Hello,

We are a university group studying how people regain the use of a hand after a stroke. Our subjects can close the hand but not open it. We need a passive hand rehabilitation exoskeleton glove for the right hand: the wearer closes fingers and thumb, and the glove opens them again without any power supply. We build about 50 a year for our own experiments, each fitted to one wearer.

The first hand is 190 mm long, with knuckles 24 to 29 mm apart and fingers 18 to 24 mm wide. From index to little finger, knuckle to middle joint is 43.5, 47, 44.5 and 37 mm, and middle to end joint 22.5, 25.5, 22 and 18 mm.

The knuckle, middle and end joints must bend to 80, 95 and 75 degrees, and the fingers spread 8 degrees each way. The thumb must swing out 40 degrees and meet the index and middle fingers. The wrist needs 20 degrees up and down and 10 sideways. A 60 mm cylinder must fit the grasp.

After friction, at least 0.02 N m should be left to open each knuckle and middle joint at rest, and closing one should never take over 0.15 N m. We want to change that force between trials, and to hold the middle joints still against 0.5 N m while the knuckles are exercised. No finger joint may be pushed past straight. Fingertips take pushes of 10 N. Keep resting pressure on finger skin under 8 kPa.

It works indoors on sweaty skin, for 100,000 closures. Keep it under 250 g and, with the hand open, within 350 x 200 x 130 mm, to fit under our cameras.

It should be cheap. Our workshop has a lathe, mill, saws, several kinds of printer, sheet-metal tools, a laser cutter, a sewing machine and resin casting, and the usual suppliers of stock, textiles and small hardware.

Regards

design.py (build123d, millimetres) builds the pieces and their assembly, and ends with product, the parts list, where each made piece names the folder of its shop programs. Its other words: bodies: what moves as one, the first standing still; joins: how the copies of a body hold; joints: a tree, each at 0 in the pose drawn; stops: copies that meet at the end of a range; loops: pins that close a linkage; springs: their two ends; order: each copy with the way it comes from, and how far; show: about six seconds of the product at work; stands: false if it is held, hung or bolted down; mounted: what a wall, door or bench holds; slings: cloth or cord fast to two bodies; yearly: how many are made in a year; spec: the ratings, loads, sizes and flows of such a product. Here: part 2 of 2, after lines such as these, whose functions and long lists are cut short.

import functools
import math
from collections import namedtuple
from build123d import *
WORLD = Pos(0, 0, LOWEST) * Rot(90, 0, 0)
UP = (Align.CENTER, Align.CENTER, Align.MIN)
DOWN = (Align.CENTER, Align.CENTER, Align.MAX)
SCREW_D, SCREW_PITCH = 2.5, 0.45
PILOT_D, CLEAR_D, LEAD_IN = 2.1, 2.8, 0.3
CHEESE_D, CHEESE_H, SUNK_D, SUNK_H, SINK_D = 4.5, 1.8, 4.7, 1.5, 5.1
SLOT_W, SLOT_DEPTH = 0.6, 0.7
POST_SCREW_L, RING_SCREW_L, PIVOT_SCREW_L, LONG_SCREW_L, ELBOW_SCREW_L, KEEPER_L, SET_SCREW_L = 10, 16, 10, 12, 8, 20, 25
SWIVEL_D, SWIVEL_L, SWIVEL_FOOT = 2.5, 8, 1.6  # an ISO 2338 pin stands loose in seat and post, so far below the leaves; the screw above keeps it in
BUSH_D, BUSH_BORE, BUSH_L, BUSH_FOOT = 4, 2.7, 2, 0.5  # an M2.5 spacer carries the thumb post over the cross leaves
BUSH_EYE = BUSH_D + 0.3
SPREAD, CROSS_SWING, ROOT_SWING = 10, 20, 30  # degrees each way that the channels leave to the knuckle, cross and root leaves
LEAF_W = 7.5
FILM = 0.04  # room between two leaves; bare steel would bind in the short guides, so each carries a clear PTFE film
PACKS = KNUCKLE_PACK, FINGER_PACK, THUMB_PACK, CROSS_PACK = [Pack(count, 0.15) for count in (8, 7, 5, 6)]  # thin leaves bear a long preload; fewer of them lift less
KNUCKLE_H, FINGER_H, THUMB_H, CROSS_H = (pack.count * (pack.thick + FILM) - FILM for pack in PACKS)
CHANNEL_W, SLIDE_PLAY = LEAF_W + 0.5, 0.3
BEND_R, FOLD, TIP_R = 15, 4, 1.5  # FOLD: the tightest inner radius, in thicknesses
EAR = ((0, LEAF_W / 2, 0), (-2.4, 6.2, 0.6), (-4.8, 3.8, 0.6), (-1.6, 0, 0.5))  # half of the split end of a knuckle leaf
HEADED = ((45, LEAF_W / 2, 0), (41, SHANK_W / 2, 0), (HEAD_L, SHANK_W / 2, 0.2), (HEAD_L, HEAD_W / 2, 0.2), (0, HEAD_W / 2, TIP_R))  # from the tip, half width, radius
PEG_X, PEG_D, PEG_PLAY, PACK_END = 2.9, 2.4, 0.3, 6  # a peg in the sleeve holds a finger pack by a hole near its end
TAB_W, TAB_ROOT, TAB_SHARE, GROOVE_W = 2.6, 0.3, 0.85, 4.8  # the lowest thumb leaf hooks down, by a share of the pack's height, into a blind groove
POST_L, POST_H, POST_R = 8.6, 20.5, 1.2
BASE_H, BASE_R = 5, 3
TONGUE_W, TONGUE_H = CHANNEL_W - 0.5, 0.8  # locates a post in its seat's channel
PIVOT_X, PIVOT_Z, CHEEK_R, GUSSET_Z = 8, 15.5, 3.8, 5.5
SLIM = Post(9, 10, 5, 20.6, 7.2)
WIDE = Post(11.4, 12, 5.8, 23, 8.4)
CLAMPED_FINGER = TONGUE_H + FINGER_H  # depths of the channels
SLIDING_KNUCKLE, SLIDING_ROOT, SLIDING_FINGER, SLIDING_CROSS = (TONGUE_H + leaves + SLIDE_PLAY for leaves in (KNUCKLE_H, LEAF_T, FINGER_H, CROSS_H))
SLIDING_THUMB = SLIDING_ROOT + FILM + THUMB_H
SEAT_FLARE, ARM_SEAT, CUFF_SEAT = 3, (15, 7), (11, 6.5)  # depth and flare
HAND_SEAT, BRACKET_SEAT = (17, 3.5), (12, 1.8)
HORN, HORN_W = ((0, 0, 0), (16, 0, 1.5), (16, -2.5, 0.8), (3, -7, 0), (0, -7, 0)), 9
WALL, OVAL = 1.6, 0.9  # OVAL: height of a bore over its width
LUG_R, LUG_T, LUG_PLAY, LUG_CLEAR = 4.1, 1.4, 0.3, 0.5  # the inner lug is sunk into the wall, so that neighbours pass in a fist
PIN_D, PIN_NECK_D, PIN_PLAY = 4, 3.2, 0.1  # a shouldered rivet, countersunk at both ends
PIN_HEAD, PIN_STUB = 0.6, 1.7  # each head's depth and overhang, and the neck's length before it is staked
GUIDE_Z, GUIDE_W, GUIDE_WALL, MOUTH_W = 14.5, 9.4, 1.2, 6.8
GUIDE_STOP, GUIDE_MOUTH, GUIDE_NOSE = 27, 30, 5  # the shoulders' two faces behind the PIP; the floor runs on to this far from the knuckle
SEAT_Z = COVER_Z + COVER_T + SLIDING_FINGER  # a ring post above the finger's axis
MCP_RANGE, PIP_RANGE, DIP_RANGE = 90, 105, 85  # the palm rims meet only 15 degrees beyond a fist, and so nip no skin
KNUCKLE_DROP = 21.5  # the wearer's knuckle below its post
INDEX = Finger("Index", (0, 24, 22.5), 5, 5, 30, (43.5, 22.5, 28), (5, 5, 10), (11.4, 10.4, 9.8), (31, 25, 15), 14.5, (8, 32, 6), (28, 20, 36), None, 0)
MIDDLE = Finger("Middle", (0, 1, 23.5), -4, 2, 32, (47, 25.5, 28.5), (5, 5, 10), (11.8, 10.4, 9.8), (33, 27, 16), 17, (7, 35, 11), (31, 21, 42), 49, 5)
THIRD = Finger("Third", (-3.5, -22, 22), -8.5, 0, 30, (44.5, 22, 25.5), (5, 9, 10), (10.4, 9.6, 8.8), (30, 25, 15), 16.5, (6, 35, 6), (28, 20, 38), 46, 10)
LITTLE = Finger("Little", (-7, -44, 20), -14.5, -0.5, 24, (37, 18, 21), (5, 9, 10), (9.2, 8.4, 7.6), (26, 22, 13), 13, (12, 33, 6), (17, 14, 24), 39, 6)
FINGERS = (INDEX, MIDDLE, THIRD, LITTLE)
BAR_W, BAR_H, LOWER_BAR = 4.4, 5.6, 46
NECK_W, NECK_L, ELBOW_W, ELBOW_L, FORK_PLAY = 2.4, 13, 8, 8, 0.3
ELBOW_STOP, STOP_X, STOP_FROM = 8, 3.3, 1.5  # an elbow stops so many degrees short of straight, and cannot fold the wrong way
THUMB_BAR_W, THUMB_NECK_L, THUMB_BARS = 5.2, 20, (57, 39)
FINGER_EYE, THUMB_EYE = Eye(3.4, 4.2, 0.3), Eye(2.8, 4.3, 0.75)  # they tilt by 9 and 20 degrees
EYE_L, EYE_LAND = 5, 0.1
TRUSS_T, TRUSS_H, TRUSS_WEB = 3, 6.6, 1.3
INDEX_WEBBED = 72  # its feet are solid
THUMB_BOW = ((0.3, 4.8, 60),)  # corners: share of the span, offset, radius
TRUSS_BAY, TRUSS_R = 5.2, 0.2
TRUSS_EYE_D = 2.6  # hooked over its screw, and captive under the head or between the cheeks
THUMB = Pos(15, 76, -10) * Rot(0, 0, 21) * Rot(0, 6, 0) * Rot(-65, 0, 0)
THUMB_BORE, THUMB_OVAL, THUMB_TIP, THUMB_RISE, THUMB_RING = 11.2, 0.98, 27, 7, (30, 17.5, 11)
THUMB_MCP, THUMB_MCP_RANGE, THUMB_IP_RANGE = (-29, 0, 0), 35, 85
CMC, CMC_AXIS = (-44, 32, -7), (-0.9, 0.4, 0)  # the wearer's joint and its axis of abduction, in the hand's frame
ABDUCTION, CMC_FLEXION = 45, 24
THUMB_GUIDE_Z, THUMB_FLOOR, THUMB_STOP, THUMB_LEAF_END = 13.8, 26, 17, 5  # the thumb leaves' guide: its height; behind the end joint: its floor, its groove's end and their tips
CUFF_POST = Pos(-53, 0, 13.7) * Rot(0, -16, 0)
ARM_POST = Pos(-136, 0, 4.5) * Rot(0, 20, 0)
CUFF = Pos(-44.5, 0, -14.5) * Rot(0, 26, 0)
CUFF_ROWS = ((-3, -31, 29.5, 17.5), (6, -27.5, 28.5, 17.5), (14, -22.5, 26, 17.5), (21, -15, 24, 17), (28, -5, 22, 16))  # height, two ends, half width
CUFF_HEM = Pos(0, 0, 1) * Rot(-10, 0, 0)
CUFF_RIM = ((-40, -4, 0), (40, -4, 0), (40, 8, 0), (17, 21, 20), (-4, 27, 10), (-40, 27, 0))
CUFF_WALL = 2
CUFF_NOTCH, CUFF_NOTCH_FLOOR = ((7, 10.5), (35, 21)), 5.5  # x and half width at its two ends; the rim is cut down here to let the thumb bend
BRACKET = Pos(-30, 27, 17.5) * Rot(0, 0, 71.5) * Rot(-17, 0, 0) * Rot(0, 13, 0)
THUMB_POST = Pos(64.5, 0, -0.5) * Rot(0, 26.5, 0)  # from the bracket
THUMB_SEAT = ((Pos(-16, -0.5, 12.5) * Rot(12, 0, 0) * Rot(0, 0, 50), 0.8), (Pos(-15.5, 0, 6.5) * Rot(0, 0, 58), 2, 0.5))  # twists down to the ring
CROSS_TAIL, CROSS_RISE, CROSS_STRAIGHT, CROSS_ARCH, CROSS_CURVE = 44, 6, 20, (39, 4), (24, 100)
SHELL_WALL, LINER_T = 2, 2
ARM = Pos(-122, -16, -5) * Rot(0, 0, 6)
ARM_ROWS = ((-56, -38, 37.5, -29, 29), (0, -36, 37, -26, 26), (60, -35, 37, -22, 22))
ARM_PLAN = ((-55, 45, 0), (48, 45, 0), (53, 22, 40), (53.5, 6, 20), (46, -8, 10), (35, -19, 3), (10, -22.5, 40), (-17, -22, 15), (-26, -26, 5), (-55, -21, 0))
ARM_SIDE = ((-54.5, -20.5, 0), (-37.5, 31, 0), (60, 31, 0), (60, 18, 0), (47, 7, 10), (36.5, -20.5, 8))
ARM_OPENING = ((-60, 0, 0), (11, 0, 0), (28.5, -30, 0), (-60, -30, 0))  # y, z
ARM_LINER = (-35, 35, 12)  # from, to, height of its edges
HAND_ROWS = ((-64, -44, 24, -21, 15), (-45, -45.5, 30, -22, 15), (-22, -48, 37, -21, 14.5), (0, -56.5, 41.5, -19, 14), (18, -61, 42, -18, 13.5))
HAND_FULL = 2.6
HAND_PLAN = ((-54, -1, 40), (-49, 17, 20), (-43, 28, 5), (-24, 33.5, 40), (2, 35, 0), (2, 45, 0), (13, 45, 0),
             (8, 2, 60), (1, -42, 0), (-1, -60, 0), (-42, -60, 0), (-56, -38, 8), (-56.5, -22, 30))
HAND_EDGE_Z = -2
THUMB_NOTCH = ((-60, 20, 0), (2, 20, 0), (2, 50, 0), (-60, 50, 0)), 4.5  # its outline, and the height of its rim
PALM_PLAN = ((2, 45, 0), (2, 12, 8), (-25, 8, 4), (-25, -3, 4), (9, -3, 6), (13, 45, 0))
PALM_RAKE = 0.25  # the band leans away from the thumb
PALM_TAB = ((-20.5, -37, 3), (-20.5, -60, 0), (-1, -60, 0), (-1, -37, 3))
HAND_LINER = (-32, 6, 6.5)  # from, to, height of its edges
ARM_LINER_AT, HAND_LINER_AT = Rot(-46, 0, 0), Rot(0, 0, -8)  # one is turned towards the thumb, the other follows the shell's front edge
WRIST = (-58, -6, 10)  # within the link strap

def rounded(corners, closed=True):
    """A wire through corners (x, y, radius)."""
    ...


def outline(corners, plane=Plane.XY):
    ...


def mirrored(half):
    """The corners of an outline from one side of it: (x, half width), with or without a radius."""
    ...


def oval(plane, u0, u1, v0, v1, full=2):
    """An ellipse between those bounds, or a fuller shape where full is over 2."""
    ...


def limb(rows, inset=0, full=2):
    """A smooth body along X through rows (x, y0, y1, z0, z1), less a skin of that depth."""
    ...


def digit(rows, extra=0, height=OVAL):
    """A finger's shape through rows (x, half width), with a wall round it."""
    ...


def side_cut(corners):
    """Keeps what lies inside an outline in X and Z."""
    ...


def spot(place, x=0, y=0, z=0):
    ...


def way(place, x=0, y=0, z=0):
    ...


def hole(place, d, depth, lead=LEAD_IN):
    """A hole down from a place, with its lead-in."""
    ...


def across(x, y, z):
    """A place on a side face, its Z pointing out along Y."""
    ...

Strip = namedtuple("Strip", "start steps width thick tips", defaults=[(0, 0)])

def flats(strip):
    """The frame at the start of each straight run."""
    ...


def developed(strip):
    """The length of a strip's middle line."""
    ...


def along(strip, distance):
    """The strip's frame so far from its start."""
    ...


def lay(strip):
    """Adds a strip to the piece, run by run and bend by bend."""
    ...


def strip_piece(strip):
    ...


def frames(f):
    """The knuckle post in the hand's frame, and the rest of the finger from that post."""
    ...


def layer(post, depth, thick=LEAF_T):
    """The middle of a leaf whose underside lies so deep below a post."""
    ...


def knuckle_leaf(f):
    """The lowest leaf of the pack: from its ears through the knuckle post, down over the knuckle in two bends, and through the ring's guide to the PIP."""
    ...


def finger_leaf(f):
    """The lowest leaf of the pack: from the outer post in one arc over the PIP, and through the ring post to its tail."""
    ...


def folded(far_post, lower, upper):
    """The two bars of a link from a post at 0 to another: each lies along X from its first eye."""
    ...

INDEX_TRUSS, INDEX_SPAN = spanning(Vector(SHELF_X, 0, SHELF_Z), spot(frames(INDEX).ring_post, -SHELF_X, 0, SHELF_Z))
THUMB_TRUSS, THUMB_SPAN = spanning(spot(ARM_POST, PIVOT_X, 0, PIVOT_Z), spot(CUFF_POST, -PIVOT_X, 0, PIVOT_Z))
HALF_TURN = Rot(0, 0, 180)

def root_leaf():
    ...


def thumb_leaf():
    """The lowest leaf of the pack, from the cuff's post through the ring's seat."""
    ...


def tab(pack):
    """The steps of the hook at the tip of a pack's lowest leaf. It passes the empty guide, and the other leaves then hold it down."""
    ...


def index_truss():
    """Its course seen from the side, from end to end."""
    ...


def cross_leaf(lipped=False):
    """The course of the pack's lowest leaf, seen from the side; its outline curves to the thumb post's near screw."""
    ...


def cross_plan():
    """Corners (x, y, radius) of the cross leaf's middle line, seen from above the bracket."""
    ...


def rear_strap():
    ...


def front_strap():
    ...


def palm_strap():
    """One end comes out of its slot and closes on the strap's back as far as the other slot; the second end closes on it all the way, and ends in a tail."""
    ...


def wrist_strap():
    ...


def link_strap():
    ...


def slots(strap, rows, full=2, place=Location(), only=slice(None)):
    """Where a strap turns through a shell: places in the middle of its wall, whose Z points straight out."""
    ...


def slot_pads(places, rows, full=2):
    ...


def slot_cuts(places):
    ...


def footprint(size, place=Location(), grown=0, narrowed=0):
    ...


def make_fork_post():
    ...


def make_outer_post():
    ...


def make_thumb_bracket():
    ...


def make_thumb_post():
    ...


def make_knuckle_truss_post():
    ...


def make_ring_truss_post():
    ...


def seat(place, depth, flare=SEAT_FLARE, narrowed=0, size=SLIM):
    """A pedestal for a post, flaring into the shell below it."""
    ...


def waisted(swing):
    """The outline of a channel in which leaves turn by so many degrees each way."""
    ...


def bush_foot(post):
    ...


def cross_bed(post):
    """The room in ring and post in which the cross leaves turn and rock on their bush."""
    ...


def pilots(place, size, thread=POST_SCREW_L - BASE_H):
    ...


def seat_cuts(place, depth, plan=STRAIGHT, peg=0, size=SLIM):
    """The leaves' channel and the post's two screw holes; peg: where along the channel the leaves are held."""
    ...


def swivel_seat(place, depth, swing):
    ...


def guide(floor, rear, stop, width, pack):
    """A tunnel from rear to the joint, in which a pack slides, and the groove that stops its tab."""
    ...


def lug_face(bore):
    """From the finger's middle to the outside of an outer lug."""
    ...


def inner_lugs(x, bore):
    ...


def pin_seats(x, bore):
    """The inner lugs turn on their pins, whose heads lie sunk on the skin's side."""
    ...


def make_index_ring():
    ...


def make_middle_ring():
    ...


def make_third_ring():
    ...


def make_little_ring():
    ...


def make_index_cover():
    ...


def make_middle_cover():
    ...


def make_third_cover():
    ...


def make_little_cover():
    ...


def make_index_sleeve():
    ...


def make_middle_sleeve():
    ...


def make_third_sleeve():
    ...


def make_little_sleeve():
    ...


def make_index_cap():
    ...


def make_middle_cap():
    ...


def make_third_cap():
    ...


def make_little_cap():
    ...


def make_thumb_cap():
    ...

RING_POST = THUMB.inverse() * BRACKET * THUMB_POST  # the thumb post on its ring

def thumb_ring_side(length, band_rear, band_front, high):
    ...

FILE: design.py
def make_thumb_ring():
    rows, high = ((-THUMB_RING[0] - 1, THUMB_BORE + 0.2), (LUG_R + 1, THUMB_BORE)), THUMB_BORE * THUMB_OVAL + WALL
    ramp = ((-THUMB_STOP, high - 1, 0), (-THUMB_STOP, THUMB_GUIDE_Z, 0), (-THUMB_FLOOR, THUMB_GUIDE_Z, 2), (-THUMB_FLOOR - 2, high - 1, 0))
    with BuildPart() as part:
        add(digit(rows, WALL, THUMB_OVAL))
        side_cut(thumb_ring_side(*THUMB_RING, high))
        loft([footprint(WIDE, RING_POST), *[footprint(WIDE, *section) for section in THUMB_SEAT]])
        extrude(outline(ramp, Plane.XZ), LEAF_W / 2, both=True)
        inner_lugs(0, THUMB_BORE)
        add(digit(rows, 0, THUMB_OVAL), mode=Mode.SUBTRACT)
        pin_seats(0, THUMB_BORE)
        guide(THUMB_GUIDE_Z, THUMB_RING[0], THUMB_STOP, CHANNEL_W, THUMB_PACK)
        cross_bed(RING_POST)
        pilots(RING_POST, WIDE)
    return part.part


def hinge_pin(stub=0):
    """From its shoulder, which bears on the outer lug: the journal and inner head below, the neck above. stub: the neck's length before it is staked."""
    r, neck, foot = PIN_D / 2, PIN_NECK_D / 2, -LUG_PLAY - LUG_T
    end = ((neck, stub - LEAD_IN), (neck - LEAD_IN, stub), (0, stub)) if stub else ((neck, LUG_T - PIN_HEAD), (neck + PIN_HEAD, LUG_T), (0, LUG_T))
    with BuildPart() as pin:
        revolve(outline([(*p, 0) for p in ((0, foot), (r + PIN_HEAD - PIN_PLAY, foot), (r, foot + PIN_HEAD - PIN_PLAY), (r, 0), (neck, 0), *end)], Plane.XZ))
    return pin.part


def make_hinge_pin():
    """Put in from the inside, and staked flush in the outer lug."""
    return hinge_pin()


# ---------------------------------------------------------------- links and trusses

def bar_blank(length, plan):
    """A bar with round ends, cut to an outline of (x, half width)."""
    with BuildSketch(Plane.XZ) as side:
        with Locations((length / 2, 0)):
            SlotCenterToCenter(length, BAR_H)
    extrude(side.sketch, ELBOW_W, both=True)
    extrude(outline(mirrored(plan)), BAR_H, both=True, mode=Mode.INTERSECT)


def eye(x, width, d):
    for y in (-width / 2, width / 2):
        hole(across(x, y, 0), d, width / 2)


def rocking_eye(x, size):
    """A chamfered hub, with a hole that is narrowest in its middle."""
    r, y = BAR_H / 2 - 0.05, size.hub / 2
    for mode, half in ((Mode.ADD, ((0, y), (r - 0.15, y), (r, y - 0.4))), (Mode.SUBTRACT, ((0, y), (CLEAR_D / 2 + size.bell, y), (CLEAR_D / 2, EYE_LAND)))):
        section = [(a, b, 0) for a, b in half] + [(a, -b, 0) for a, b in half[::-1]]
        revolve(Pos(x, 0, 0) * outline(section), Axis((x, 0, 0), (0, 1, 0)), mode=mode)


def lower_bar(length, width, neck, end):
    with BuildPart() as bar:
        bar_blank(length, ((-BAR_H, end.width / 2), (EYE_L, end.width / 2), (EYE_L + 2.5, width / 2),
                           (length - neck - 3, width / 2), (length - neck, NECK_W / 2), (length + BAR_H, NECK_W / 2)))
        heel = ((0, 0, 0), (BAR_H / 2 - 0.2, 0, 0), (STOP_X, STOP_FROM, 0), (STOP_X, BAR_H / 2, 0), (0, BAR_H / 2 - 0.2, 0))
        extrude(Pos(length, 0, 0) * Rot(0, ELBOW_STOP, 0) * outline(heel, Plane.XZ), NECK_W / 2, both=True)
        rocking_eye(0, end)
        eye(length, NECK_W, CLEAR_D)
    return bar.part


def upper_bar(length, width, end):
    with BuildPart() as bar:
        bar_blank(length, ((-BAR_H, ELBOW_W / 2), (ELBOW_L, ELBOW_W / 2), (ELBOW_L + 5, width / 2),
                           (length - EYE_L - 2.5, width / 2), (length - EYE_L, end.width / 2), (length + BAR_H, end.width / 2)))
        gap = ((-BAR_H, -BAR_H / 2, 0), (ELBOW_L, -BAR_H / 2, 0), (STOP_X, STOP_FROM, 0), (STOP_X, BAR_H, 0), (-BAR_H, BAR_H, 0))
        extrude(outline(gap, Plane.XZ), NECK_W / 2 + FORK_PLAY, both=True, mode=Mode.SUBTRACT)
        eye(0, ELBOW_W, PILOT_D)
        rocking_eye(length, end)
    return bar.part


def make_lower_bar():
    return lower_bar(LOWER_BAR, BAR_W, NECK_L, FINGER_EYE)


def make_middle_upper_bar():
    return upper_bar(MIDDLE.bar, BAR_W, FINGER_EYE)


def make_third_upper_bar():
    return upper_bar(THIRD.bar, BAR_W, FINGER_EYE)


def make_little_upper_bar():
    return upper_bar(LITTLE.bar, BAR_W, FINGER_EYE)


def make_thumb_lower_bar():
    return lower_bar(THUMB_BARS[0], THUMB_BAR_W, THUMB_NECK_L, THUMB_EYE)


def make_thumb_upper_bar():
    return upper_bar(THUMB_BARS[1], THUMB_BAR_W, THUMB_EYE)


def truss_windows(span, length):
    """The triangles between a zigzag of webs, as corners (along, aside) of the line from eye to eye; they fill that length in its middle."""
    bays = round((length - TRUSS_H) / TRUSS_BAY)
    step, inside = (length - TRUSS_H + 2) / (bays + 1), TRUSS_H / 2 - TRUSS_WEB
    half = step - 0.9 - TRUSS_WEB / 2 * math.hypot(step, 2 * inside + TRUSS_WEB) / (2 * inside + TRUSS_WEB)
    middles = [((span - length + TRUSS_H) / 2 - 1 + (k + 1) * step, (-1) ** k) for k in range(bays)]
    return [((x - side * half, -side * inside), (x + side * half, -side * inside), (x, side * inside)) for x, side in middles]


def flat_truss(span, bow=(), webbed=None):
    """Two chords and their webs along a line, with an eye at each end."""
    line = rounded([(0, 0, 0), *[(share * span, y, r) for share, y, r in bow], (span, 0, 0)], closed=False)

    def on_line(distance, off):
        p, t = line.position_at(distance / line.length), line.tangent_at(distance / line.length)
        return p.X - t.Y * off, p.Y + t.X * off, TRUSS_R
    with BuildSketch() as flat:
        make_face(line.offset_2d(TRUSS_H / 2).edges())
        with Locations((0, 0), (span, 0)):
            Circle(TRUSS_EYE_D / 2, mode=Mode.SUBTRACT)
        for window in truss_windows(line.length, webbed or line.length):
            add(outline([on_line(*p) for p in window]), mode=Mode.SUBTRACT)
    return flat.sketch


def make_index_truss():
    strip = index_truss()
    with BuildPart() as part:
        lay(strip)
        with Locations((0, 0, 0), (INDEX_SPAN, 0, 0)):
            Cylinder(TRUSS_EYE_D / 2, TRUSS_T, align=UP, mode=Mode.SUBTRACT)
        for window in truss_windows(developed(strip) - TRUSS_H, INDEX_WEBBED):
            ends = [[spot(along(strip, TRUSS_H / 2 + x), 0, y, z) for x, y in window] for z in (-TRUSS_T, TRUSS_T)]
            faces = [Face(Wire.make_polygon(corners)) for corners in ends]
            loft([face.fillet_2d(TRUSS_R, face.vertices()) for face in faces], ruled=True, mode=Mode.SUBTRACT)
    return part.part


def make_thumb_truss():
    flat = flat_truss(THUMB_SPAN, THUMB_BOW)
    with BuildPart() as part:
        extrude(flat, TRUSS_T, dir=(0, 0, 1))
    return part.part


# ---------------------------------------------------------------- leaves and straps

Bore = namedtuple("Bore", "at d")  # so far from a leaf's start
THUMB_HOLE, ROOT_HOLE = Bore(PACK_END, CLEAR_D), Bore(POST_L / 2, CLEAR_D)


def knuckle_hole(f):
    strip = knuckle_leaf(f)
    return Bore(developed(strip._replace(steps=strip.steps[:1])) - flats(strip)[1].position.X, CLEAR_D)


def finger_hole(f):
    return Bore(f.tails[2] - PEG_X, PEG_D + PEG_PLAY)


def pierce(strip, eye):
    with Locations(along(strip, eye.at)):
        Cylinder(eye.d / 2, 1, mode=Mode.SUBTRACT)


def pegged_leaf(strip, eye, hooked=None):
    """hooked."""
    with BuildPart() as leaf:
        lay(strip)
        if hooked:
            lay(Strip(along(strip, developed(strip)), tab(hooked), TAB_W, strip.thick))
        pierce(strip, eye)
    return leaf.part


def eared_leaf(f):
    strip, guided = knuckle_leaf(f), frames(f).ring
    side = [((guided.inverse() * along(strip, developed(strip) - back)).position.X, half, r) for back, half, r in HEADED]
    with BuildPart() as leaf:
        lay(strip._replace(width=GUIDE_W))
        extrude(outline(mirrored([(-2 * developed(strip), LEAF_W / 2), *side]), Plane(guided)), 2 * SEAT_Z, mode=Mode.INTERSECT)
        extrude(outline(mirrored(EAR), Plane(strip.start)), strip.thick / 2, both=True)
        pierce(strip, knuckle_hole(f))
    return leaf.part


def make_index_knuckle_leaf():
    return eared_leaf(INDEX)


def make_middle_knuckle_leaf():
    return eared_leaf(MIDDLE)


def make_third_knuckle_leaf():
    return eared_leaf(THIRD)


def make_little_knuckle_leaf():
    return eared_leaf(LITTLE)


def make_index_finger_leaf():
    return pegged_leaf(finger_leaf(INDEX), finger_hole(INDEX))


def make_middle_finger_leaf():
    return pegged_leaf(finger_leaf(MIDDLE), finger_hole(MIDDLE))


def make_third_finger_leaf():
    return pegged_leaf(finger_leaf(THIRD), finger_hole(THIRD))


def make_little_finger_leaf():
    return pegged_leaf(finger_leaf(LITTLE), finger_hole(LITTLE))


def make_root_leaf():
    return pegged_leaf(root_leaf(), ROOT_HOLE)


def make_thumb_leaf():
    return pegged_leaf(thumb_leaf(), THUMB_HOLE)


def make_thumb_stop_leaf():
    return pegged_leaf(thumb_leaf(), THUMB_HOLE, hooked=THUMB_PACK)


def curved_leaf(strip):
    with BuildPart() as leaf:
        lay(strip._replace(width=4 * LEAF_W))
        extrude(Face(rounded(cross_plan(), closed=False).offset_2d(LEAF_W / 2)), CROSS_TAIL, both=True, mode=Mode.INTERSECT)
        corners = leaf.edges().filter_by(lambda edge: abs(edge.length - strip.thick) < 0.001).sort_by(Axis.X)
        fillet(corners[:2] + corners[-2:], TIP_R)
        with Locations(bush_foot(THUMB_POST)):
            Cylinder(BUSH_EYE / 2, BUSH_L, mode=Mode.SUBTRACT)
    return leaf.part


def make_cross_leaf():
    return curved_leaf(cross_leaf())


def make_top_cross_leaf():
    return curved_leaf(cross_leaf(lipped=True))


def make_rear_strap():
    return strip_piece(rear_strap())


def make_front_strap():
    return strip_piece(front_strap())


def make_wrist_strap():
    return strip_piece(wrist_strap())


def make_palm_strap():
    return strip_piece(palm_strap())


def make_link_strap():
    return strip_piece(link_strap())


# ---------------------------------------------------------------- shells and liners

def make_forearm_shell():
    post = ARM.inverse() * THUMB * ARM_POST
    places = [*slots(rear_strap(), ARM_ROWS), *slots(front_strap(), ARM_ROWS), *slots(link_strap(), ARM_ROWS, 2, ARM.inverse(), slice(1, 2))]
    with BuildPart() as shell:
        add(limb(ARM_ROWS))
        slot_pads(places, ARM_ROWS)
        extrude(outline(ARM_PLAN), 40, both=True, mode=Mode.INTERSECT)
        side_cut(ARM_SIDE)
        extrude(outline(ARM_OPENING, Plane.YZ), 100, both=True, mode=Mode.SUBTRACT)
        seat(post, *ARM_SEAT, narrowed=-4)
        add(limb(ARM_ROWS, SHELL_WALL), mode=Mode.SUBTRACT)
        seat_cuts(post, SLIDING_ROOT, waisted(ROOT_SWING))
        slot_cuts(places)
    return shell.part


def make_hand_shell():
    with BuildPart(mode=Mode.PRIVATE) as extent:
        extrude(outline(HAND_PLAN, Plane.XY.offset(HAND_EDGE_Z)), 30, dir=(0, 0, 1))
        for plan, rake in ((PALM_PLAN, PALM_RAKE), (PALM_TAB, 0)):
            extrude(outline(plan, Plane.XY.offset(HAND_EDGE_Z)), 30, dir=(rake, 0, -1))
        extrude(outline(THUMB_NOTCH[0], Plane.XY.offset(THUMB_NOTCH[1])), HAND_EDGE_Z - THUMB_NOTCH[1], mode=Mode.SUBTRACT)
    places = [*slots(wrist_strap(), HAND_ROWS, HAND_FULL), *slots(palm_strap(), HAND_ROWS, HAND_FULL), *slots(link_strap(), HAND_ROWS, HAND_FULL, only=slice(1))]
    with BuildPart() as shell:
        add(limb(HAND_ROWS, 0, HAND_FULL))
        slot_pads(places, HAND_ROWS, HAND_FULL)
        add(extent.part, mode=Mode.INTERSECT)
        for f in FINGERS:
            seat(frames(f).knuckle, *HAND_SEAT, narrowed=1)
        seat(BRACKET, *BRACKET_SEAT, size=WIDE)
        extrude(BRACKET * Pos(0, 0, -SLIDING_CROSS) * outline(HORN, Plane.XZ), HORN_W / 2, both=True)
        add(limb(HAND_ROWS, SHELL_WALL, HAND_FULL), mode=Mode.SUBTRACT)
        for f in FINGERS:
            swivel_seat(frames(f).knuckle, SLIDING_KNUCKLE, SPREAD)
        seat_cuts(BRACKET, SLIDING_CROSS, waisted(CROSS_SWING), size=WIDE)
        slot_cuts(places)
    return shell.part


def cuff_body(wall):
    with BuildPart() as body:
        loft([oval(Plane.XY.offset(h), rear + wall * (1.1 + h / 40), front - wall, wall - half, half - wall, 2.4) for h, rear, front, half in CUFF_ROWS])
    return body.part


def make_thumb_cuff():
    post = CUFF.inverse() * CUFF_POST
    with BuildPart() as cuff:
        add(cuff_body(0))
        side_cut(CUFF_RIM)
        split(bisect_by=Plane(CUFF_HEM))
        seat(post, *CUFF_SEAT, narrowed=-0.5)
        add(cuff_body(CUFF_WALL), mode=Mode.SUBTRACT)
        notch = [outline(((-w, CUFF_NOTCH_FLOOR, 9), (w, CUFF_NOTCH_FLOOR, 9), (w, 40, 0), (-w, 40, 0)), Plane.YZ.offset(x)) for x, w in CUFF_NOTCH]
        loft(notch, mode=Mode.SUBTRACT)
        swivel_seat(post, SLIDING_THUMB, ROOT_SWING)
    return cuff.part


def liner(rows, full, place, x0, x1, edge):
    """Felt on the inside of a shell, turned so that its middle is up."""
    with BuildPart() as felt:
        add(place.inverse() * limb(rows, SHELL_WALL, full))
        add(place.inverse() * limb(rows, SHELL_WALL + LINER_T, full), mode=Mode.SUBTRACT)
        with Locations(((x0 + x1) / 2, 0, edge)):
            Box(x1 - x0, 120, 60, align=UP, mode=Mode.INTERSECT)
    return felt.part


def make_forearm_liner():
    return liner(ARM_ROWS, 2, ARM_LINER_AT, *ARM_LINER)


def make_hand_liner():
    return liner(HAND_ROWS, HAND_FULL, HAND_LINER_AT, *HAND_LINER)


# ---------------------------------------------------------------- screws

def screw(length, head):
    """A slotted screw; head: corners (r, z) from the shank to the axis."""
    r = SCREW_D / 2
    with BuildPart() as part:
        revolve(outline([(0, -length, 0), (r - LEAD_IN, -length, 0), (r, LEAD_IN - length, 0), *head], Plane.XZ))
        with Locations((0, 0, head[-1][1])):
            Box(2 * SUNK_D, SLOT_W, SLOT_DEPTH, align=DOWN, mode=Mode.SUBTRACT)
    return part.part


def cheese_screw(length):
    return screw(length, ((SCREW_D / 2, 0, 0), (CHEESE_D / 2, 0, 0), (CHEESE_D / 2 - 0.1, CHEESE_H, 0.7), (0, CHEESE_H, 0)))


def sunk_screw(length):
    return screw(length, ((SCREW_D / 2, -SUNK_H, 0), (SUNK_D / 2, (SUNK_D - SCREW_D) / 2 - SUNK_H, 0), (SUNK_D / 2, 0, 0), (0, 0, 0)))


def make_post_screw():
    return sunk_screw(POST_SCREW_L)


def make_ring_screw():
    return sunk_screw(RING_SCREW_L)


def make_pivot_screw():
    return cheese_screw(PIVOT_SCREW_L)


def make_long_pivot_screw():
    return cheese_screw(LONG_SCREW_L)


def make_elbow_screw():
    return cheese_screw(ELBOW_SCREW_L)


def make_set_screw():
    return cheese_screw(SET_SCREW_L)


def make_keeper_screw():
    return cheese_screw(KEEPER_L)


def make_swivel_pin():
    with BuildPart() as part:
        Cylinder(SWIVEL_D / 2, SWIVEL_L, align=UP)
        chamfer(part.edges().filter_by(GeomType.CIRCLE), LEAD_IN)
    return part.part


def make_swivel_bush():
    with BuildPart() as part:
        Cylinder(BUSH_D / 2, BUSH_L, align=UP)
        Cylinder(BUSH_BORE / 2, BUSH_L, align=UP, mode=Mode.SUBTRACT)
    return part.part


# ---------------------------------------------------------------- putting it together

PLACES, BODIES, JOINTS, LOOPS, JOINS, SPRINGS, SLINGS, STOPS, ORDER = {}, {"hand": []}, [], [], [], [], [], [], []


def world(vector):
    return [round(v, 4) for v in way(WORLD, *vector)]


def point(place, x=0, y=0, z=0):
    return [round(v, 3) for v in spot(WORLD * place, x, y, z)]


def put(steps, piece, place, body, side=(0, 0, 1), travel=30, **how):
    """Places a copy on a body, and lists the step that brings it from that side of its own frame."""
    PLACES.setdefault(piece, []).append(WORLD * place)
    name = f"{piece}-{len(PLACES[piece])}"
    BODIES.setdefault(body, []).append(name)
    steps.append({"put": [name], **(how or {"from": world(way(place, *side)), "travel": travel})})
    return name


def bring(steps, name, group, direction, travel=40):
    steps += [{"group": name, "steps": group}, {"put": ["@" + name], "from": world(direction), "travel": travel}]


def hinge(name, on, moves, place, axis=(0, 1, 0), **more):
    JOINTS.append({"name": name, "type": "hinge", "on": on, "moves": moves, "at": point(place), "axis": world(way(place, *axis)), **more})


def screw_down(steps, post, body, size=SLIM, piece="Post screw"):
    return [put(steps, piece, post * Pos(0, y, BASE_H) * Rot(0, 0, 50), body, travel=30) for y in (size.screws, -size.screws)]


def set_screw(steps, post, body):
    return put(steps, "Set screw", post * Pos(0, 0, SET_SCREW_L - TONGUE_H) * Rot(0, 0, 30), body)


def swivel_pin(steps, post, depth, body):
    return put(steps, "Swivel pin", post * Pos(0, 0, -depth - SWIVEL_FOOT), body)


def keeper_screw(steps, post, depth, body):
    """Its tip meets the end of the swivel pin, well above the leaves."""
    return put(steps, "Keeper screw", post * Pos(0, 0, KEEPER_L + SWIVEL_L - depth - SWIVEL_FOOT) * Rot(0, 0, 30), body)


def spring(copy, *ends):
    """A leaf between two ends (body, place)."""
    SPRINGS.append({"copy": copy, **{key: [body, point(place)] for key, (body, place) in zip(("from", "to"), ends)}})


def pin_pair(steps, place, bore, outer, body):
    """Two pins go in through the rear of the bore, and outward through both lugs."""
    for side in (1, -1):
        path = [world(way(place, y=-side * bore)), world(way(place, -3 * GUIDE_MOUTH))]
        JOINS.append([put(steps, "Hinge pin", place * across(0, side * (lug_face(bore) - LUG_T), 0), body, path=path), outer, "stake"])


def stack(steps, pieces, pack, place, up, body, ends, side=(0, 0, 1), first=None):
    """The leaves of a pack, lowest first; pieces: the lowest, the middle ones and the top one; ends: (body, place) where the lowest is held and where it is guided."""
    names = []
    for k in range(pack.count):
        rise = Pos(up * k * (pack.thick + FILM))
        names.append(put(steps, pieces[(k > 0) + (k == pack.count - 1)], place * rise, body, side, 2 * GUIDE_MOUTH, **(first if first and not k else {})))
        spring(names[-1], *[(on, place * rise * end) for on, end in ends])
    return names


def link(name, base, far, lengths, pieces, bodies, size, side, screws):
    """A folding link with its two posts, built on the bench."""
    steps, (lower, upper), bars = [], [base * p for p in folded(far, *lengths)], (f"{name} lower bar", f"{name} upper bar")
    put(steps, pieces[1], lower, bars[0])
    put(steps, pieces[2], upper, bars[1], (1, 0, 0), 12)
    put(steps, "Elbow screw", upper * across(0, side * ELBOW_W / 2, 0), bars[1], travel=15)
    for piece, post, body in ((pieces[0], base, bodies[0]), (pieces[3], base * far * HALF_TURN, bodies[1])):
        put(steps, piece, post, body, (-1, 0, 0), 15)
        put(steps, screws, post * across(PIVOT_X, side * size.fork / 2 * (1 if post is base else -1), PIVOT_Z), body, travel=15)
    hinge(f"{name} link root", bodies[0], bars[0], lower, type="ball", holds_by="hand")
    hinge(f"{name} link elbow", bars[0], bars[1], upper, holds_by="hand")
    LOOPS.append({"between": [bars[1], bodies[1]], "type": "ball", "at": point(upper, lengths[1]), "axis": world(way(upper, y=1))})
    return steps

def fit_finger(f):
    at, name = frames(f), f.name.lower()
    base, (block, first, second, third) = at.knuckle, (f"{name} {part}" for part in ("knuckle", "ring", "sleeve", "cap"))
    splint = []
    middle = put(splint, f"{f.name} sleeve", base * at.sleeve, second)
    tip = put(splint, f"{f.name} cap", base * at.cap, third, (1, 0, 0), 15)
    pin_pair(splint, base * at.sleeve * Pos(f.phalanges[1], 0, 0), f.bores[2], tip, third)
    near = put(splint, f"{f.name} ring", base * at.ring, first, (-1, 0, 0), 15)
    pin_pair(splint, base * at.ring, f.bores[1], near, first)
    ends = (("hand", layer(Location(), SLIDING_KNUCKLE, KNUCKLE_PACK.thick)), (first, layer(at.ring * Pos(-GUIDE_STOP, 0, 0), -GUIDE_Z, KNUCKLE_PACK.thick)))
    leaves = stack(splint, (f"{f.name} knuckle leaf",) * 3, KNUCKLE_PACK, base, Vector(0, 0, 1), block, ends)
    put(splint, f"{f.name} cover", base * at.ring, first)
    ends = ((second, layer(at.outer_post, CLAMPED_FINGER, FINGER_PACK.thick)), (first, layer(at.ring_post, SLIDING_FINGER, FINGER_PACK.thick)))
    stack(splint, (f"{f.name} finger leaf",) * 3, FINGER_PACK, base, way(at.sleeve, z=1), first, ends, tuple(way(at.sleeve, z=1)))
    put(splint, "Outer post", base * at.outer_post, second)
    screw_down(splint, base * at.outer_post, second)
    set_screw(splint, base * at.outer_post, second)
    swivel_pin(ORDER, base, SLIDING_KNUCKLE, "hand")
    bring(ORDER, name, splint, way(base, z=1), 60)
    if f.bar:
        pieces = ("Fork post", "Lower bar", f"{f.name} upper bar", "Fork post")
        bring(ORDER, f"{name} link", link(name, base, at.ring_post, (LOWER_BAR, f.bar), pieces, ("hand", first), SLIM, 1, "Pivot screw"), way(base, z=1))
    else:
        put(ORDER, "Knuckle truss post", base, "hand")
        put(ORDER, "Ring truss post", base * at.ring_post * HALF_TURN, first)
    screw_down(ORDER, base, "hand")
    screw_down(ORDER, base * at.ring_post, first, piece="Ring screw")
    set_screw(ORDER, base * at.ring_post, first)  # clear of the sliding leaves; screwed down, it holds the PIP while the knuckle is exercised
    if f.bar:
        keeper_screw(ORDER, base, SLIDING_KNUCKLE, "hand")
    else:
        eyes = [(body, base * INDEX_TRUSS * Pos(x, 0, TRUSS_T / 2)) for body, x in (("hand", 0), (first, INDEX_SPAN))]
        spring(put(ORDER, "Index truss", base * INDEX_TRUSS, "hand"), *eyes)
        for body, end in eyes:
            put(ORDER, "Pivot screw", end * Pos(0, 0, TRUSS_T / 2), body)
    # The knuckle is the wearer's own. The leaves bend and slide over it, and swivel and twist when it spreads
    # A finger spreads only as far as its neighbours have gone before it.
    aside = {f"{g.name.lower()} spread": SPREAD * (1 if g.at[1] > f.at[1] else -1) for g in FINGERS if g is not f}
    knuckle = base * Pos(f.reach, 0, -KNUCKLE_DROP)
    hinge(f"{name} spread", "hand", block, knuckle, (0, 0, 1), range=[-SPREAD, SPREAD], flexes=leaves[-1], holds_by="hand", after=aside)
    hinge(f"{name} MCP", block, first, knuckle, range=[-f.pose[0], MCP_RANGE - f.pose[0]], flexes=leaves[0], holds_by="hand")
    for joint, on, moves, place, pose, bend, pair in ((f"{name} PIP", first, second, at.ring, f.pose[1], PIP_RANGE, [near, middle]),
                                                      (f"{name} DIP", second, third, at.cap, f.pose[2], DIP_RANGE, [middle, tip])):
        hinge(joint, on, moves, base * place, range=[-pose, bend - pose], holds_by="hand")
        STOPS.extend({"joint": joint, "at": end, "between": pair} for end in (-pose, bend - pose))


def fit_thumb():
    steps, post, arm_post, cuff_post = [], BRACKET * THUMB_POST, THUMB * ARM_POST, THUMB * CUFF_POST
    near = put(steps, "Thumb ring", THUMB, "thumb ring")
    tip = put(steps, "Thumb cap", THUMB, "thumb cap", (1, 0, 0), 15)
    pin_pair(steps, THUMB, THUMB_BORE, tip, "thumb cap")
    ends = (("thumb cuff", layer(CUFF_POST, SLIDING_THUMB, THUMB_PACK.thick)), ("thumb ring", layer(Pos(-THUMB_STOP, 0, 0), -THUMB_GUIDE_Z, THUMB_PACK.thick)))
    lifted = {"path": [world(way(THUMB, z=THUMB_H - THUMB_PACK.thick)), world(way(THUMB, -2 * GUIDE_MOUTH))]}
    leaves = stack(steps, ("Thumb stop leaf", "Thumb leaf", "Thumb leaf"), THUMB_PACK, THUMB, (way(CUFF_POST, z=1) + Vector(0, 0, 1)).normalized(), "thumb cuff", ends, (-1, 0, 0), lifted)
    put(steps, "Thumb cuff", THUMB * CUFF, "thumb cuff", tuple(way(CUFF.inverse() * CUFF_POST, z=-1)))
    swivel_pin(steps, cuff_post, SLIDING_THUMB, "thumb cuff")
    root = put(steps, "Root leaf", THUMB, "thumb cuff", tuple(way(CUFF_POST, z=1)), 15)
    put(steps, "Fork post", cuff_post * HALF_TURN, "thumb cuff")
    screw_down(steps, cuff_post, "thumb cuff")
    keeper_screw(steps, cuff_post, SLIDING_THUMB, "thumb cuff")
    put(steps, "Swivel bush", bush_foot(post), "thumb ring", travel=15)
    ends = (("hand", layer(Location(), SLIDING_CROSS, CROSS_PACK.thick)), ("thumb ring", layer(bush_foot(THUMB_POST) * Pos(-2, 2, 0), 0, CROSS_PACK.thick)))
    up = way(THUMB_POST, z=1)
    cross = stack(steps, ("Cross leaf", "Cross leaf", "Top cross leaf"), CROSS_PACK, BRACKET, up / up.Z, "thumb root", ends, tuple(up))[0]
    bring(ORDER, "thumb", steps, way(BRACKET, z=1), 60)
    pieces = ("Thumb bracket", "Thumb lower bar", "Thumb upper bar", "Thumb post")
    steps = link("thumb", BRACKET, THUMB_POST, THUMB_BARS, pieces, ("hand", "thumb ring"), WIDE, -1, "Long pivot screw")
    bring(ORDER, "thumb link", steps, way(BRACKET, z=1))
    screw_down(ORDER, BRACKET, "hand", WIDE)
    screw_down(ORDER, post, "thumb ring", WIDE)
    steps = []
    shell = put(steps, "Forearm shell", ARM, "forearm")
    JOINS.append([put(steps, "Forearm liner", ARM * ARM_LINER_AT, "forearm", (0, 0, -1)), shell, "glue"])
    bring(ORDER, "forearm", steps, way(arm_post, z=-1), 90)
    put(ORDER, "Fork post", arm_post, "forearm")
    screw_down(ORDER, arm_post, "forearm")
    band = put(ORDER, "Thumb truss", THUMB * THUMB_TRUSS * Rot(90, 0, 0) * Pos(0, 0, -TRUSS_T / 2), "forearm", (0, 1, 0))
    for place, x, body in ((arm_post, PIVOT_X, "forearm"), (cuff_post, -PIVOT_X, "thumb cuff")):
        put(ORDER, "Pivot screw", place * across(x, -SLIM.fork / 2, PIVOT_Z), body, travel=15)
    # The thumb's CMC and MCP are the wearer's own. The leaves bend, slide and swivel across them
    hinge("thumb CMC abduction", "hand", "thumb root", Pos(*CMC), Vector(CMC_AXIS).normalized(), range=[0, ABDUCTION], flexes=cross, holds_by="hand",
          after={"thumb CMC flexion": 0, "thumb MCP": 0})
    hinge("thumb CMC flexion", "thumb root", "thumb cuff", Pos(*CMC), way(THUMB, y=1), range=[0, CMC_FLEXION], flexes=root, holds_by="hand",
          after={"thumb CMC abduction": ABDUCTION / 2, "thumb MCP": 0})  # it crosses the palm once it stands out from it
    hinge("thumb MCP", "thumb cuff", "thumb ring", THUMB * Pos(*THUMB_MCP), range=[0, THUMB_MCP_RANGE], flexes=leaves[0], holds_by="hand",
          after={"thumb CMC abduction": 0, "thumb CMC flexion": 0})
    hinge("thumb IP", "thumb ring", "thumb cap", THUMB, range=[0, THUMB_IP_RANGE], holds_by="hand")
    STOPS.extend({"joint": "thumb IP", "at": end, "between": [near, tip]} for end in (0, THUMB_IP_RANGE))
    spring(root, ("thumb cuff", layer(cuff_post, SLIDING_ROOT)), ("forearm", layer(arm_post, SLIDING_ROOT)))
    spring(band, ("forearm", arm_post * Pos(PIVOT_X, 0, PIVOT_Z)), ("thumb cuff", cuff_post * Pos(-PIVOT_X, 0, PIVOT_Z)))


JOINTS.append({"name": "wrist", "type": "ball", "on": "hand", "moves": "forearm", "at": point(Pos(*WRIST)), "axis": [1, 0, 0],
               "range": {"tilt": [-25, 25], "lean": [-12, 12], "turn": [-5, 5]}, "slack": True, "holds_by": "hand"})
put(ORDER, "Hand shell", Location(), "hand")
JOINS.append([put(ORDER, "Hand liner", HAND_LINER_AT, "hand", tuple(way(HAND_LINER_AT.inverse(), -1, 0, -0.2)), 60), "Hand shell-1", "glue"])
for finger in FINGERS:
    fit_finger(finger)
fit_thumb()
STRAPS = (("Rear strap", ARM, "forearm"), ("Front strap", ARM, "forearm"), ("Wrist strap", Location(), "hand"), ("Palm strap", Location(), "hand"),
          ("Link strap", Location(), "forearm"))
for strap_name, strap_place, strap_body in STRAPS:
    JOINS.append([put(ORDER, strap_name, strap_place, strap_body, in_place="threaded"), f"{strap_body.capitalize()} shell-1", "tie"])
JOINS.append(["Link strap-1", "Hand shell-1", "tie"])
SLINGS.append(["Link strap-1", "forearm", "hand"])


def copies(piece, make):
    shape = make()
    return [place * shape for place in PLACES[piece]]


if __name__ == "__main__":
    assembly = Compound(children=[
        *copies("Hand shell", make_hand_shell),  # Hand shell
        *copies("Hand liner", make_hand_liner),  # Hand liner
        *copies("Index sleeve", make_index_sleeve),  # Index sleeve
        *copies("Index ring", make_index_ring),  # Index ring
        *copies("Hinge pin", make_hinge_pin),  # Hinge pin
        *copies("Index cap", make_index_cap),  # Index cap
        *copies("Index cover", make_index_cover),  # Index cover
        *copies("Index knuckle leaf", make_index_knuckle_leaf),  # Index knuckle leaf
        *copies("Index finger leaf", make_index_finger_leaf),  # Index finger leaf
        *copies("Outer post", make_outer_post),  # Outer post
        *copies("Post screw", make_post_screw),  # Post screw
        *copies("Set screw", make_set_screw),  # Set screw
        *copies("Knuckle truss post", make_knuckle_truss_post),  # Knuckle truss post
        *copies("Swivel pin", make_swivel_pin),  # Swivel pin
        *copies("Keeper screw", make_keeper_screw),  # Keeper screw
        *copies("Ring screw", make_ring_screw),  # Ring screw
        *copies("Ring truss post", make_ring_truss_post),  # Ring truss post
        *copies("Index truss", make_index_truss),  # Index truss
        *copies("Pivot screw", make_pivot_screw),  # Pivot screw
        *copies("Middle sleeve", make_middle_sleeve),  # Middle sleeve
        *copies("Middle ring", make_middle_ring),  # Middle ring
        *copies("Middle cap", make_middle_cap),  # Middle cap
        *copies("Middle cover", make_middle_cover),  # Middle cover
        *copies("Middle knuckle leaf", make_middle_knuckle_leaf),  # Middle knuckle leaf
        *copies("Middle finger leaf", make_middle_finger_leaf),  # Middle finger leaf
        *copies("Lower bar", make_lower_bar),  # Lower bar
        *copies("Middle upper bar", make_middle_upper_bar),  # Middle upper bar
        *copies("Fork post", make_fork_post),  # Fork post
        *copies("Third sleeve", make_third_sleeve),  # Third sleeve
        *copies("Third ring", make_third_ring),  # Third ring
        *copies("Third cap", make_third_cap),  # Third cap
        *copies("Third cover", make_third_cover),  # Third cover
        *copies("Third knuckle leaf", make_third_knuckle_leaf),  # Third knuckle leaf
        *copies("Third finger leaf", make_third_finger_leaf),  # Third finger leaf
        *copies("Third upper bar", make_third_upper_bar),  # Third upper bar
        *copies("Little sleeve", make_little_sleeve),  # Little sleeve
        *copies("Little ring", make_little_ring),  # Little ring
        *copies("Little cap", make_little_cap),  # Little cap
        *copies("Little cover", make_little_cover),  # Little cover
        *copies("Little knuckle leaf", make_little_knuckle_leaf),  # Little knuckle leaf
        *copies("Little finger leaf", make_little_finger_leaf),  # Little finger leaf
        *copies("Little upper bar", make_little_upper_bar),  # Little upper bar
        *copies("Thumb ring", make_thumb_ring),  # Thumb ring
        *copies("Thumb cap", make_thumb_cap),  # Thumb cap
        *copies("Cross leaf", make_cross_leaf),  # Cross leaf
        *copies("Top cross leaf", make_top_cross_leaf),  # Top cross leaf
        *copies("Swivel bush", make_swivel_bush),  # Swivel bush
        *copies("Thumb lower bar", make_thumb_lower_bar),  # Thumb lower bar
        *copies("Thumb upper bar", make_thumb_upper_bar),  # Thumb upper bar
        *copies("Long pivot screw", make_long_pivot_screw),  # Long pivot screw
        *copies("Elbow screw", make_elbow_screw),  # Elbow screw
        *copies("Thumb bracket", make_thumb_bracket),  # Thumb bracket
        *copies("Thumb post", make_thumb_post),  # Thumb post
        *copies("Forearm shell", make_forearm_shell),  # Forearm shell
        *copies("Forearm liner", make_forearm_liner),  # Forearm liner
        *copies("Root leaf", make_root_leaf),  # Root leaf
        *copies("Thumb stop leaf", make_thumb_stop_leaf),  # Thumb stop leaf
        *copies("Thumb leaf", make_thumb_leaf),  # Thumb leaf
        *copies("Thumb cuff", make_thumb_cuff),  # Thumb cuff
        *copies("Thumb truss", make_thumb_truss),  # Thumb truss
        *copies("Rear strap", make_rear_strap),  # Rear strap
        *copies("Front strap", make_front_strap),  # Front strap
        *copies("Wrist strap", make_wrist_strap),  # Wrist strap
        *copies("Palm strap", make_palm_strap),  # Palm strap
        *copies("Link strap", make_link_strap),  # Link strap
    ])

BLACK = ("Middle ring", "Middle cover", "Middle cap", "Thumb bracket", "Thumb lower bar", "Thumb upper bar")
SUNK, CHEESE = ("ISO 2009 slotted countersunk screw", -SUNK_H), ("ISO 1207 slotted cheese head screw", 0)
SCREWS = {"Post screw": (*SUNK, POST_SCREW_L), "Ring screw": (*SUNK, RING_SCREW_L), "Pivot screw": (*CHEESE, PIVOT_SCREW_L),
          "Long pivot screw": (*CHEESE, LONG_SCREW_L), "Elbow screw": (*CHEESE, ELBOW_SCREW_L), "Set screw": (*CHEESE, SET_SCREW_L), "Keeper screw": (*CHEESE, KEEPER_L)}
SWIVELS = {"Swivel pin": {"bought": f"ISO2338 {SWIVEL_D}x{SWIVEL_L}"},
           "Swivel bush": {"bought": f"plain spacer {BUSH_D} x {BUSH_BORE} x {BUSH_L}", "material": "brass", "finish": "nickel"}}


def described(piece):
    folder = piece.lower().replace(" ", "_")
    if piece in SWIVELS:
        return SWIVELS[piece]
    if piece in SCREWS:
        form, top, length = SCREWS[piece]
        return {"bought": f"{form} M2.5x{length}", "material": "steel", "finish": "zinc steel",
                "threads": [{"male": True, "d": SCREW_D, "pitch": -SCREW_PITCH, "from": [0, 0, top], "to": [0, 0, -length]}]}
    kinds = {"leaf": {"material": "stainless spring steel 301", "finish": "stainless steel", "flexible": True},
             "truss": {"material": "rubber NR", "finish": "black plastic"},
             "strap": {"material": "fabric", "finish": "black fabric"},
             "liner": {"material": "felt", "finish": "white felt"},
             "pin": {"material": "acetal (POM)", "finish": "white plastic", "set": True}}
    return {"folder": folder, **kinds.get(piece.split()[-1], {"material": "PLA", "finish": "black plastic" if piece in BLACK else "white plastic"})}


def pose(fingers=(0, 0, 0), spread=(0, 0, 0, 0), thumb=(0, 0, 0, 0), wrist=(0, 0)):
    """Joint angles: MCP, PIP and DIP of all fingers, each finger's spread, the thumb's four joints, and the wrist's flexion and deviation."""
    angles = {f"{f.name.lower()} {joint}": angle for f, aside in zip(FINGERS, spread)
              for joint, angle in zip(("spread", "MCP", "PIP", "DIP"), (aside, *fingers))}
    return angles | dict(zip(("thumb CMC flexion", "thumb CMC abduction", "thumb MCP", "thumb IP", "wrist.tilt", "wrist.lean"), (*thumb, *wrist)))


FANNED = (SPREAD, 3, -5, -SPREAD)
SHOW = ((pose(spread=FANNED), 0.6),
        (pose((80, 85, 60), thumb=(0, 20, 15, 35)), 1.5),
        (pose(), 1),
        (pose((55, 40, 10), thumb=(CMC_FLEXION, ABDUCTION, 5, 5)), 1.2), (pose(), 0.8),
        (pose(wrist=(15, 0)), 0.5), (pose(wrist=(-10, 8)), 0.6), (pose(), 0.4))


product = {
    "name": "Hand rehabilitation exoskeleton glove",
    "yearly": 50,  # each is fitted to its wearer
    "pieces": {piece: described(piece) for piece in PLACES},
    "bodies": BODIES, "joins": JOINS, "joints": JOINTS, "loops": LOOPS, "stops": STOPS, "springs": SPRINGS, "slings": SLINGS, "order": ORDER,
    "stands": False, "mounted": ["Hand shell-1"],
    "show": [{"move": angles, "seconds": seconds} for angles, seconds in SHOW],
    "spec": {"grams": 218},
}
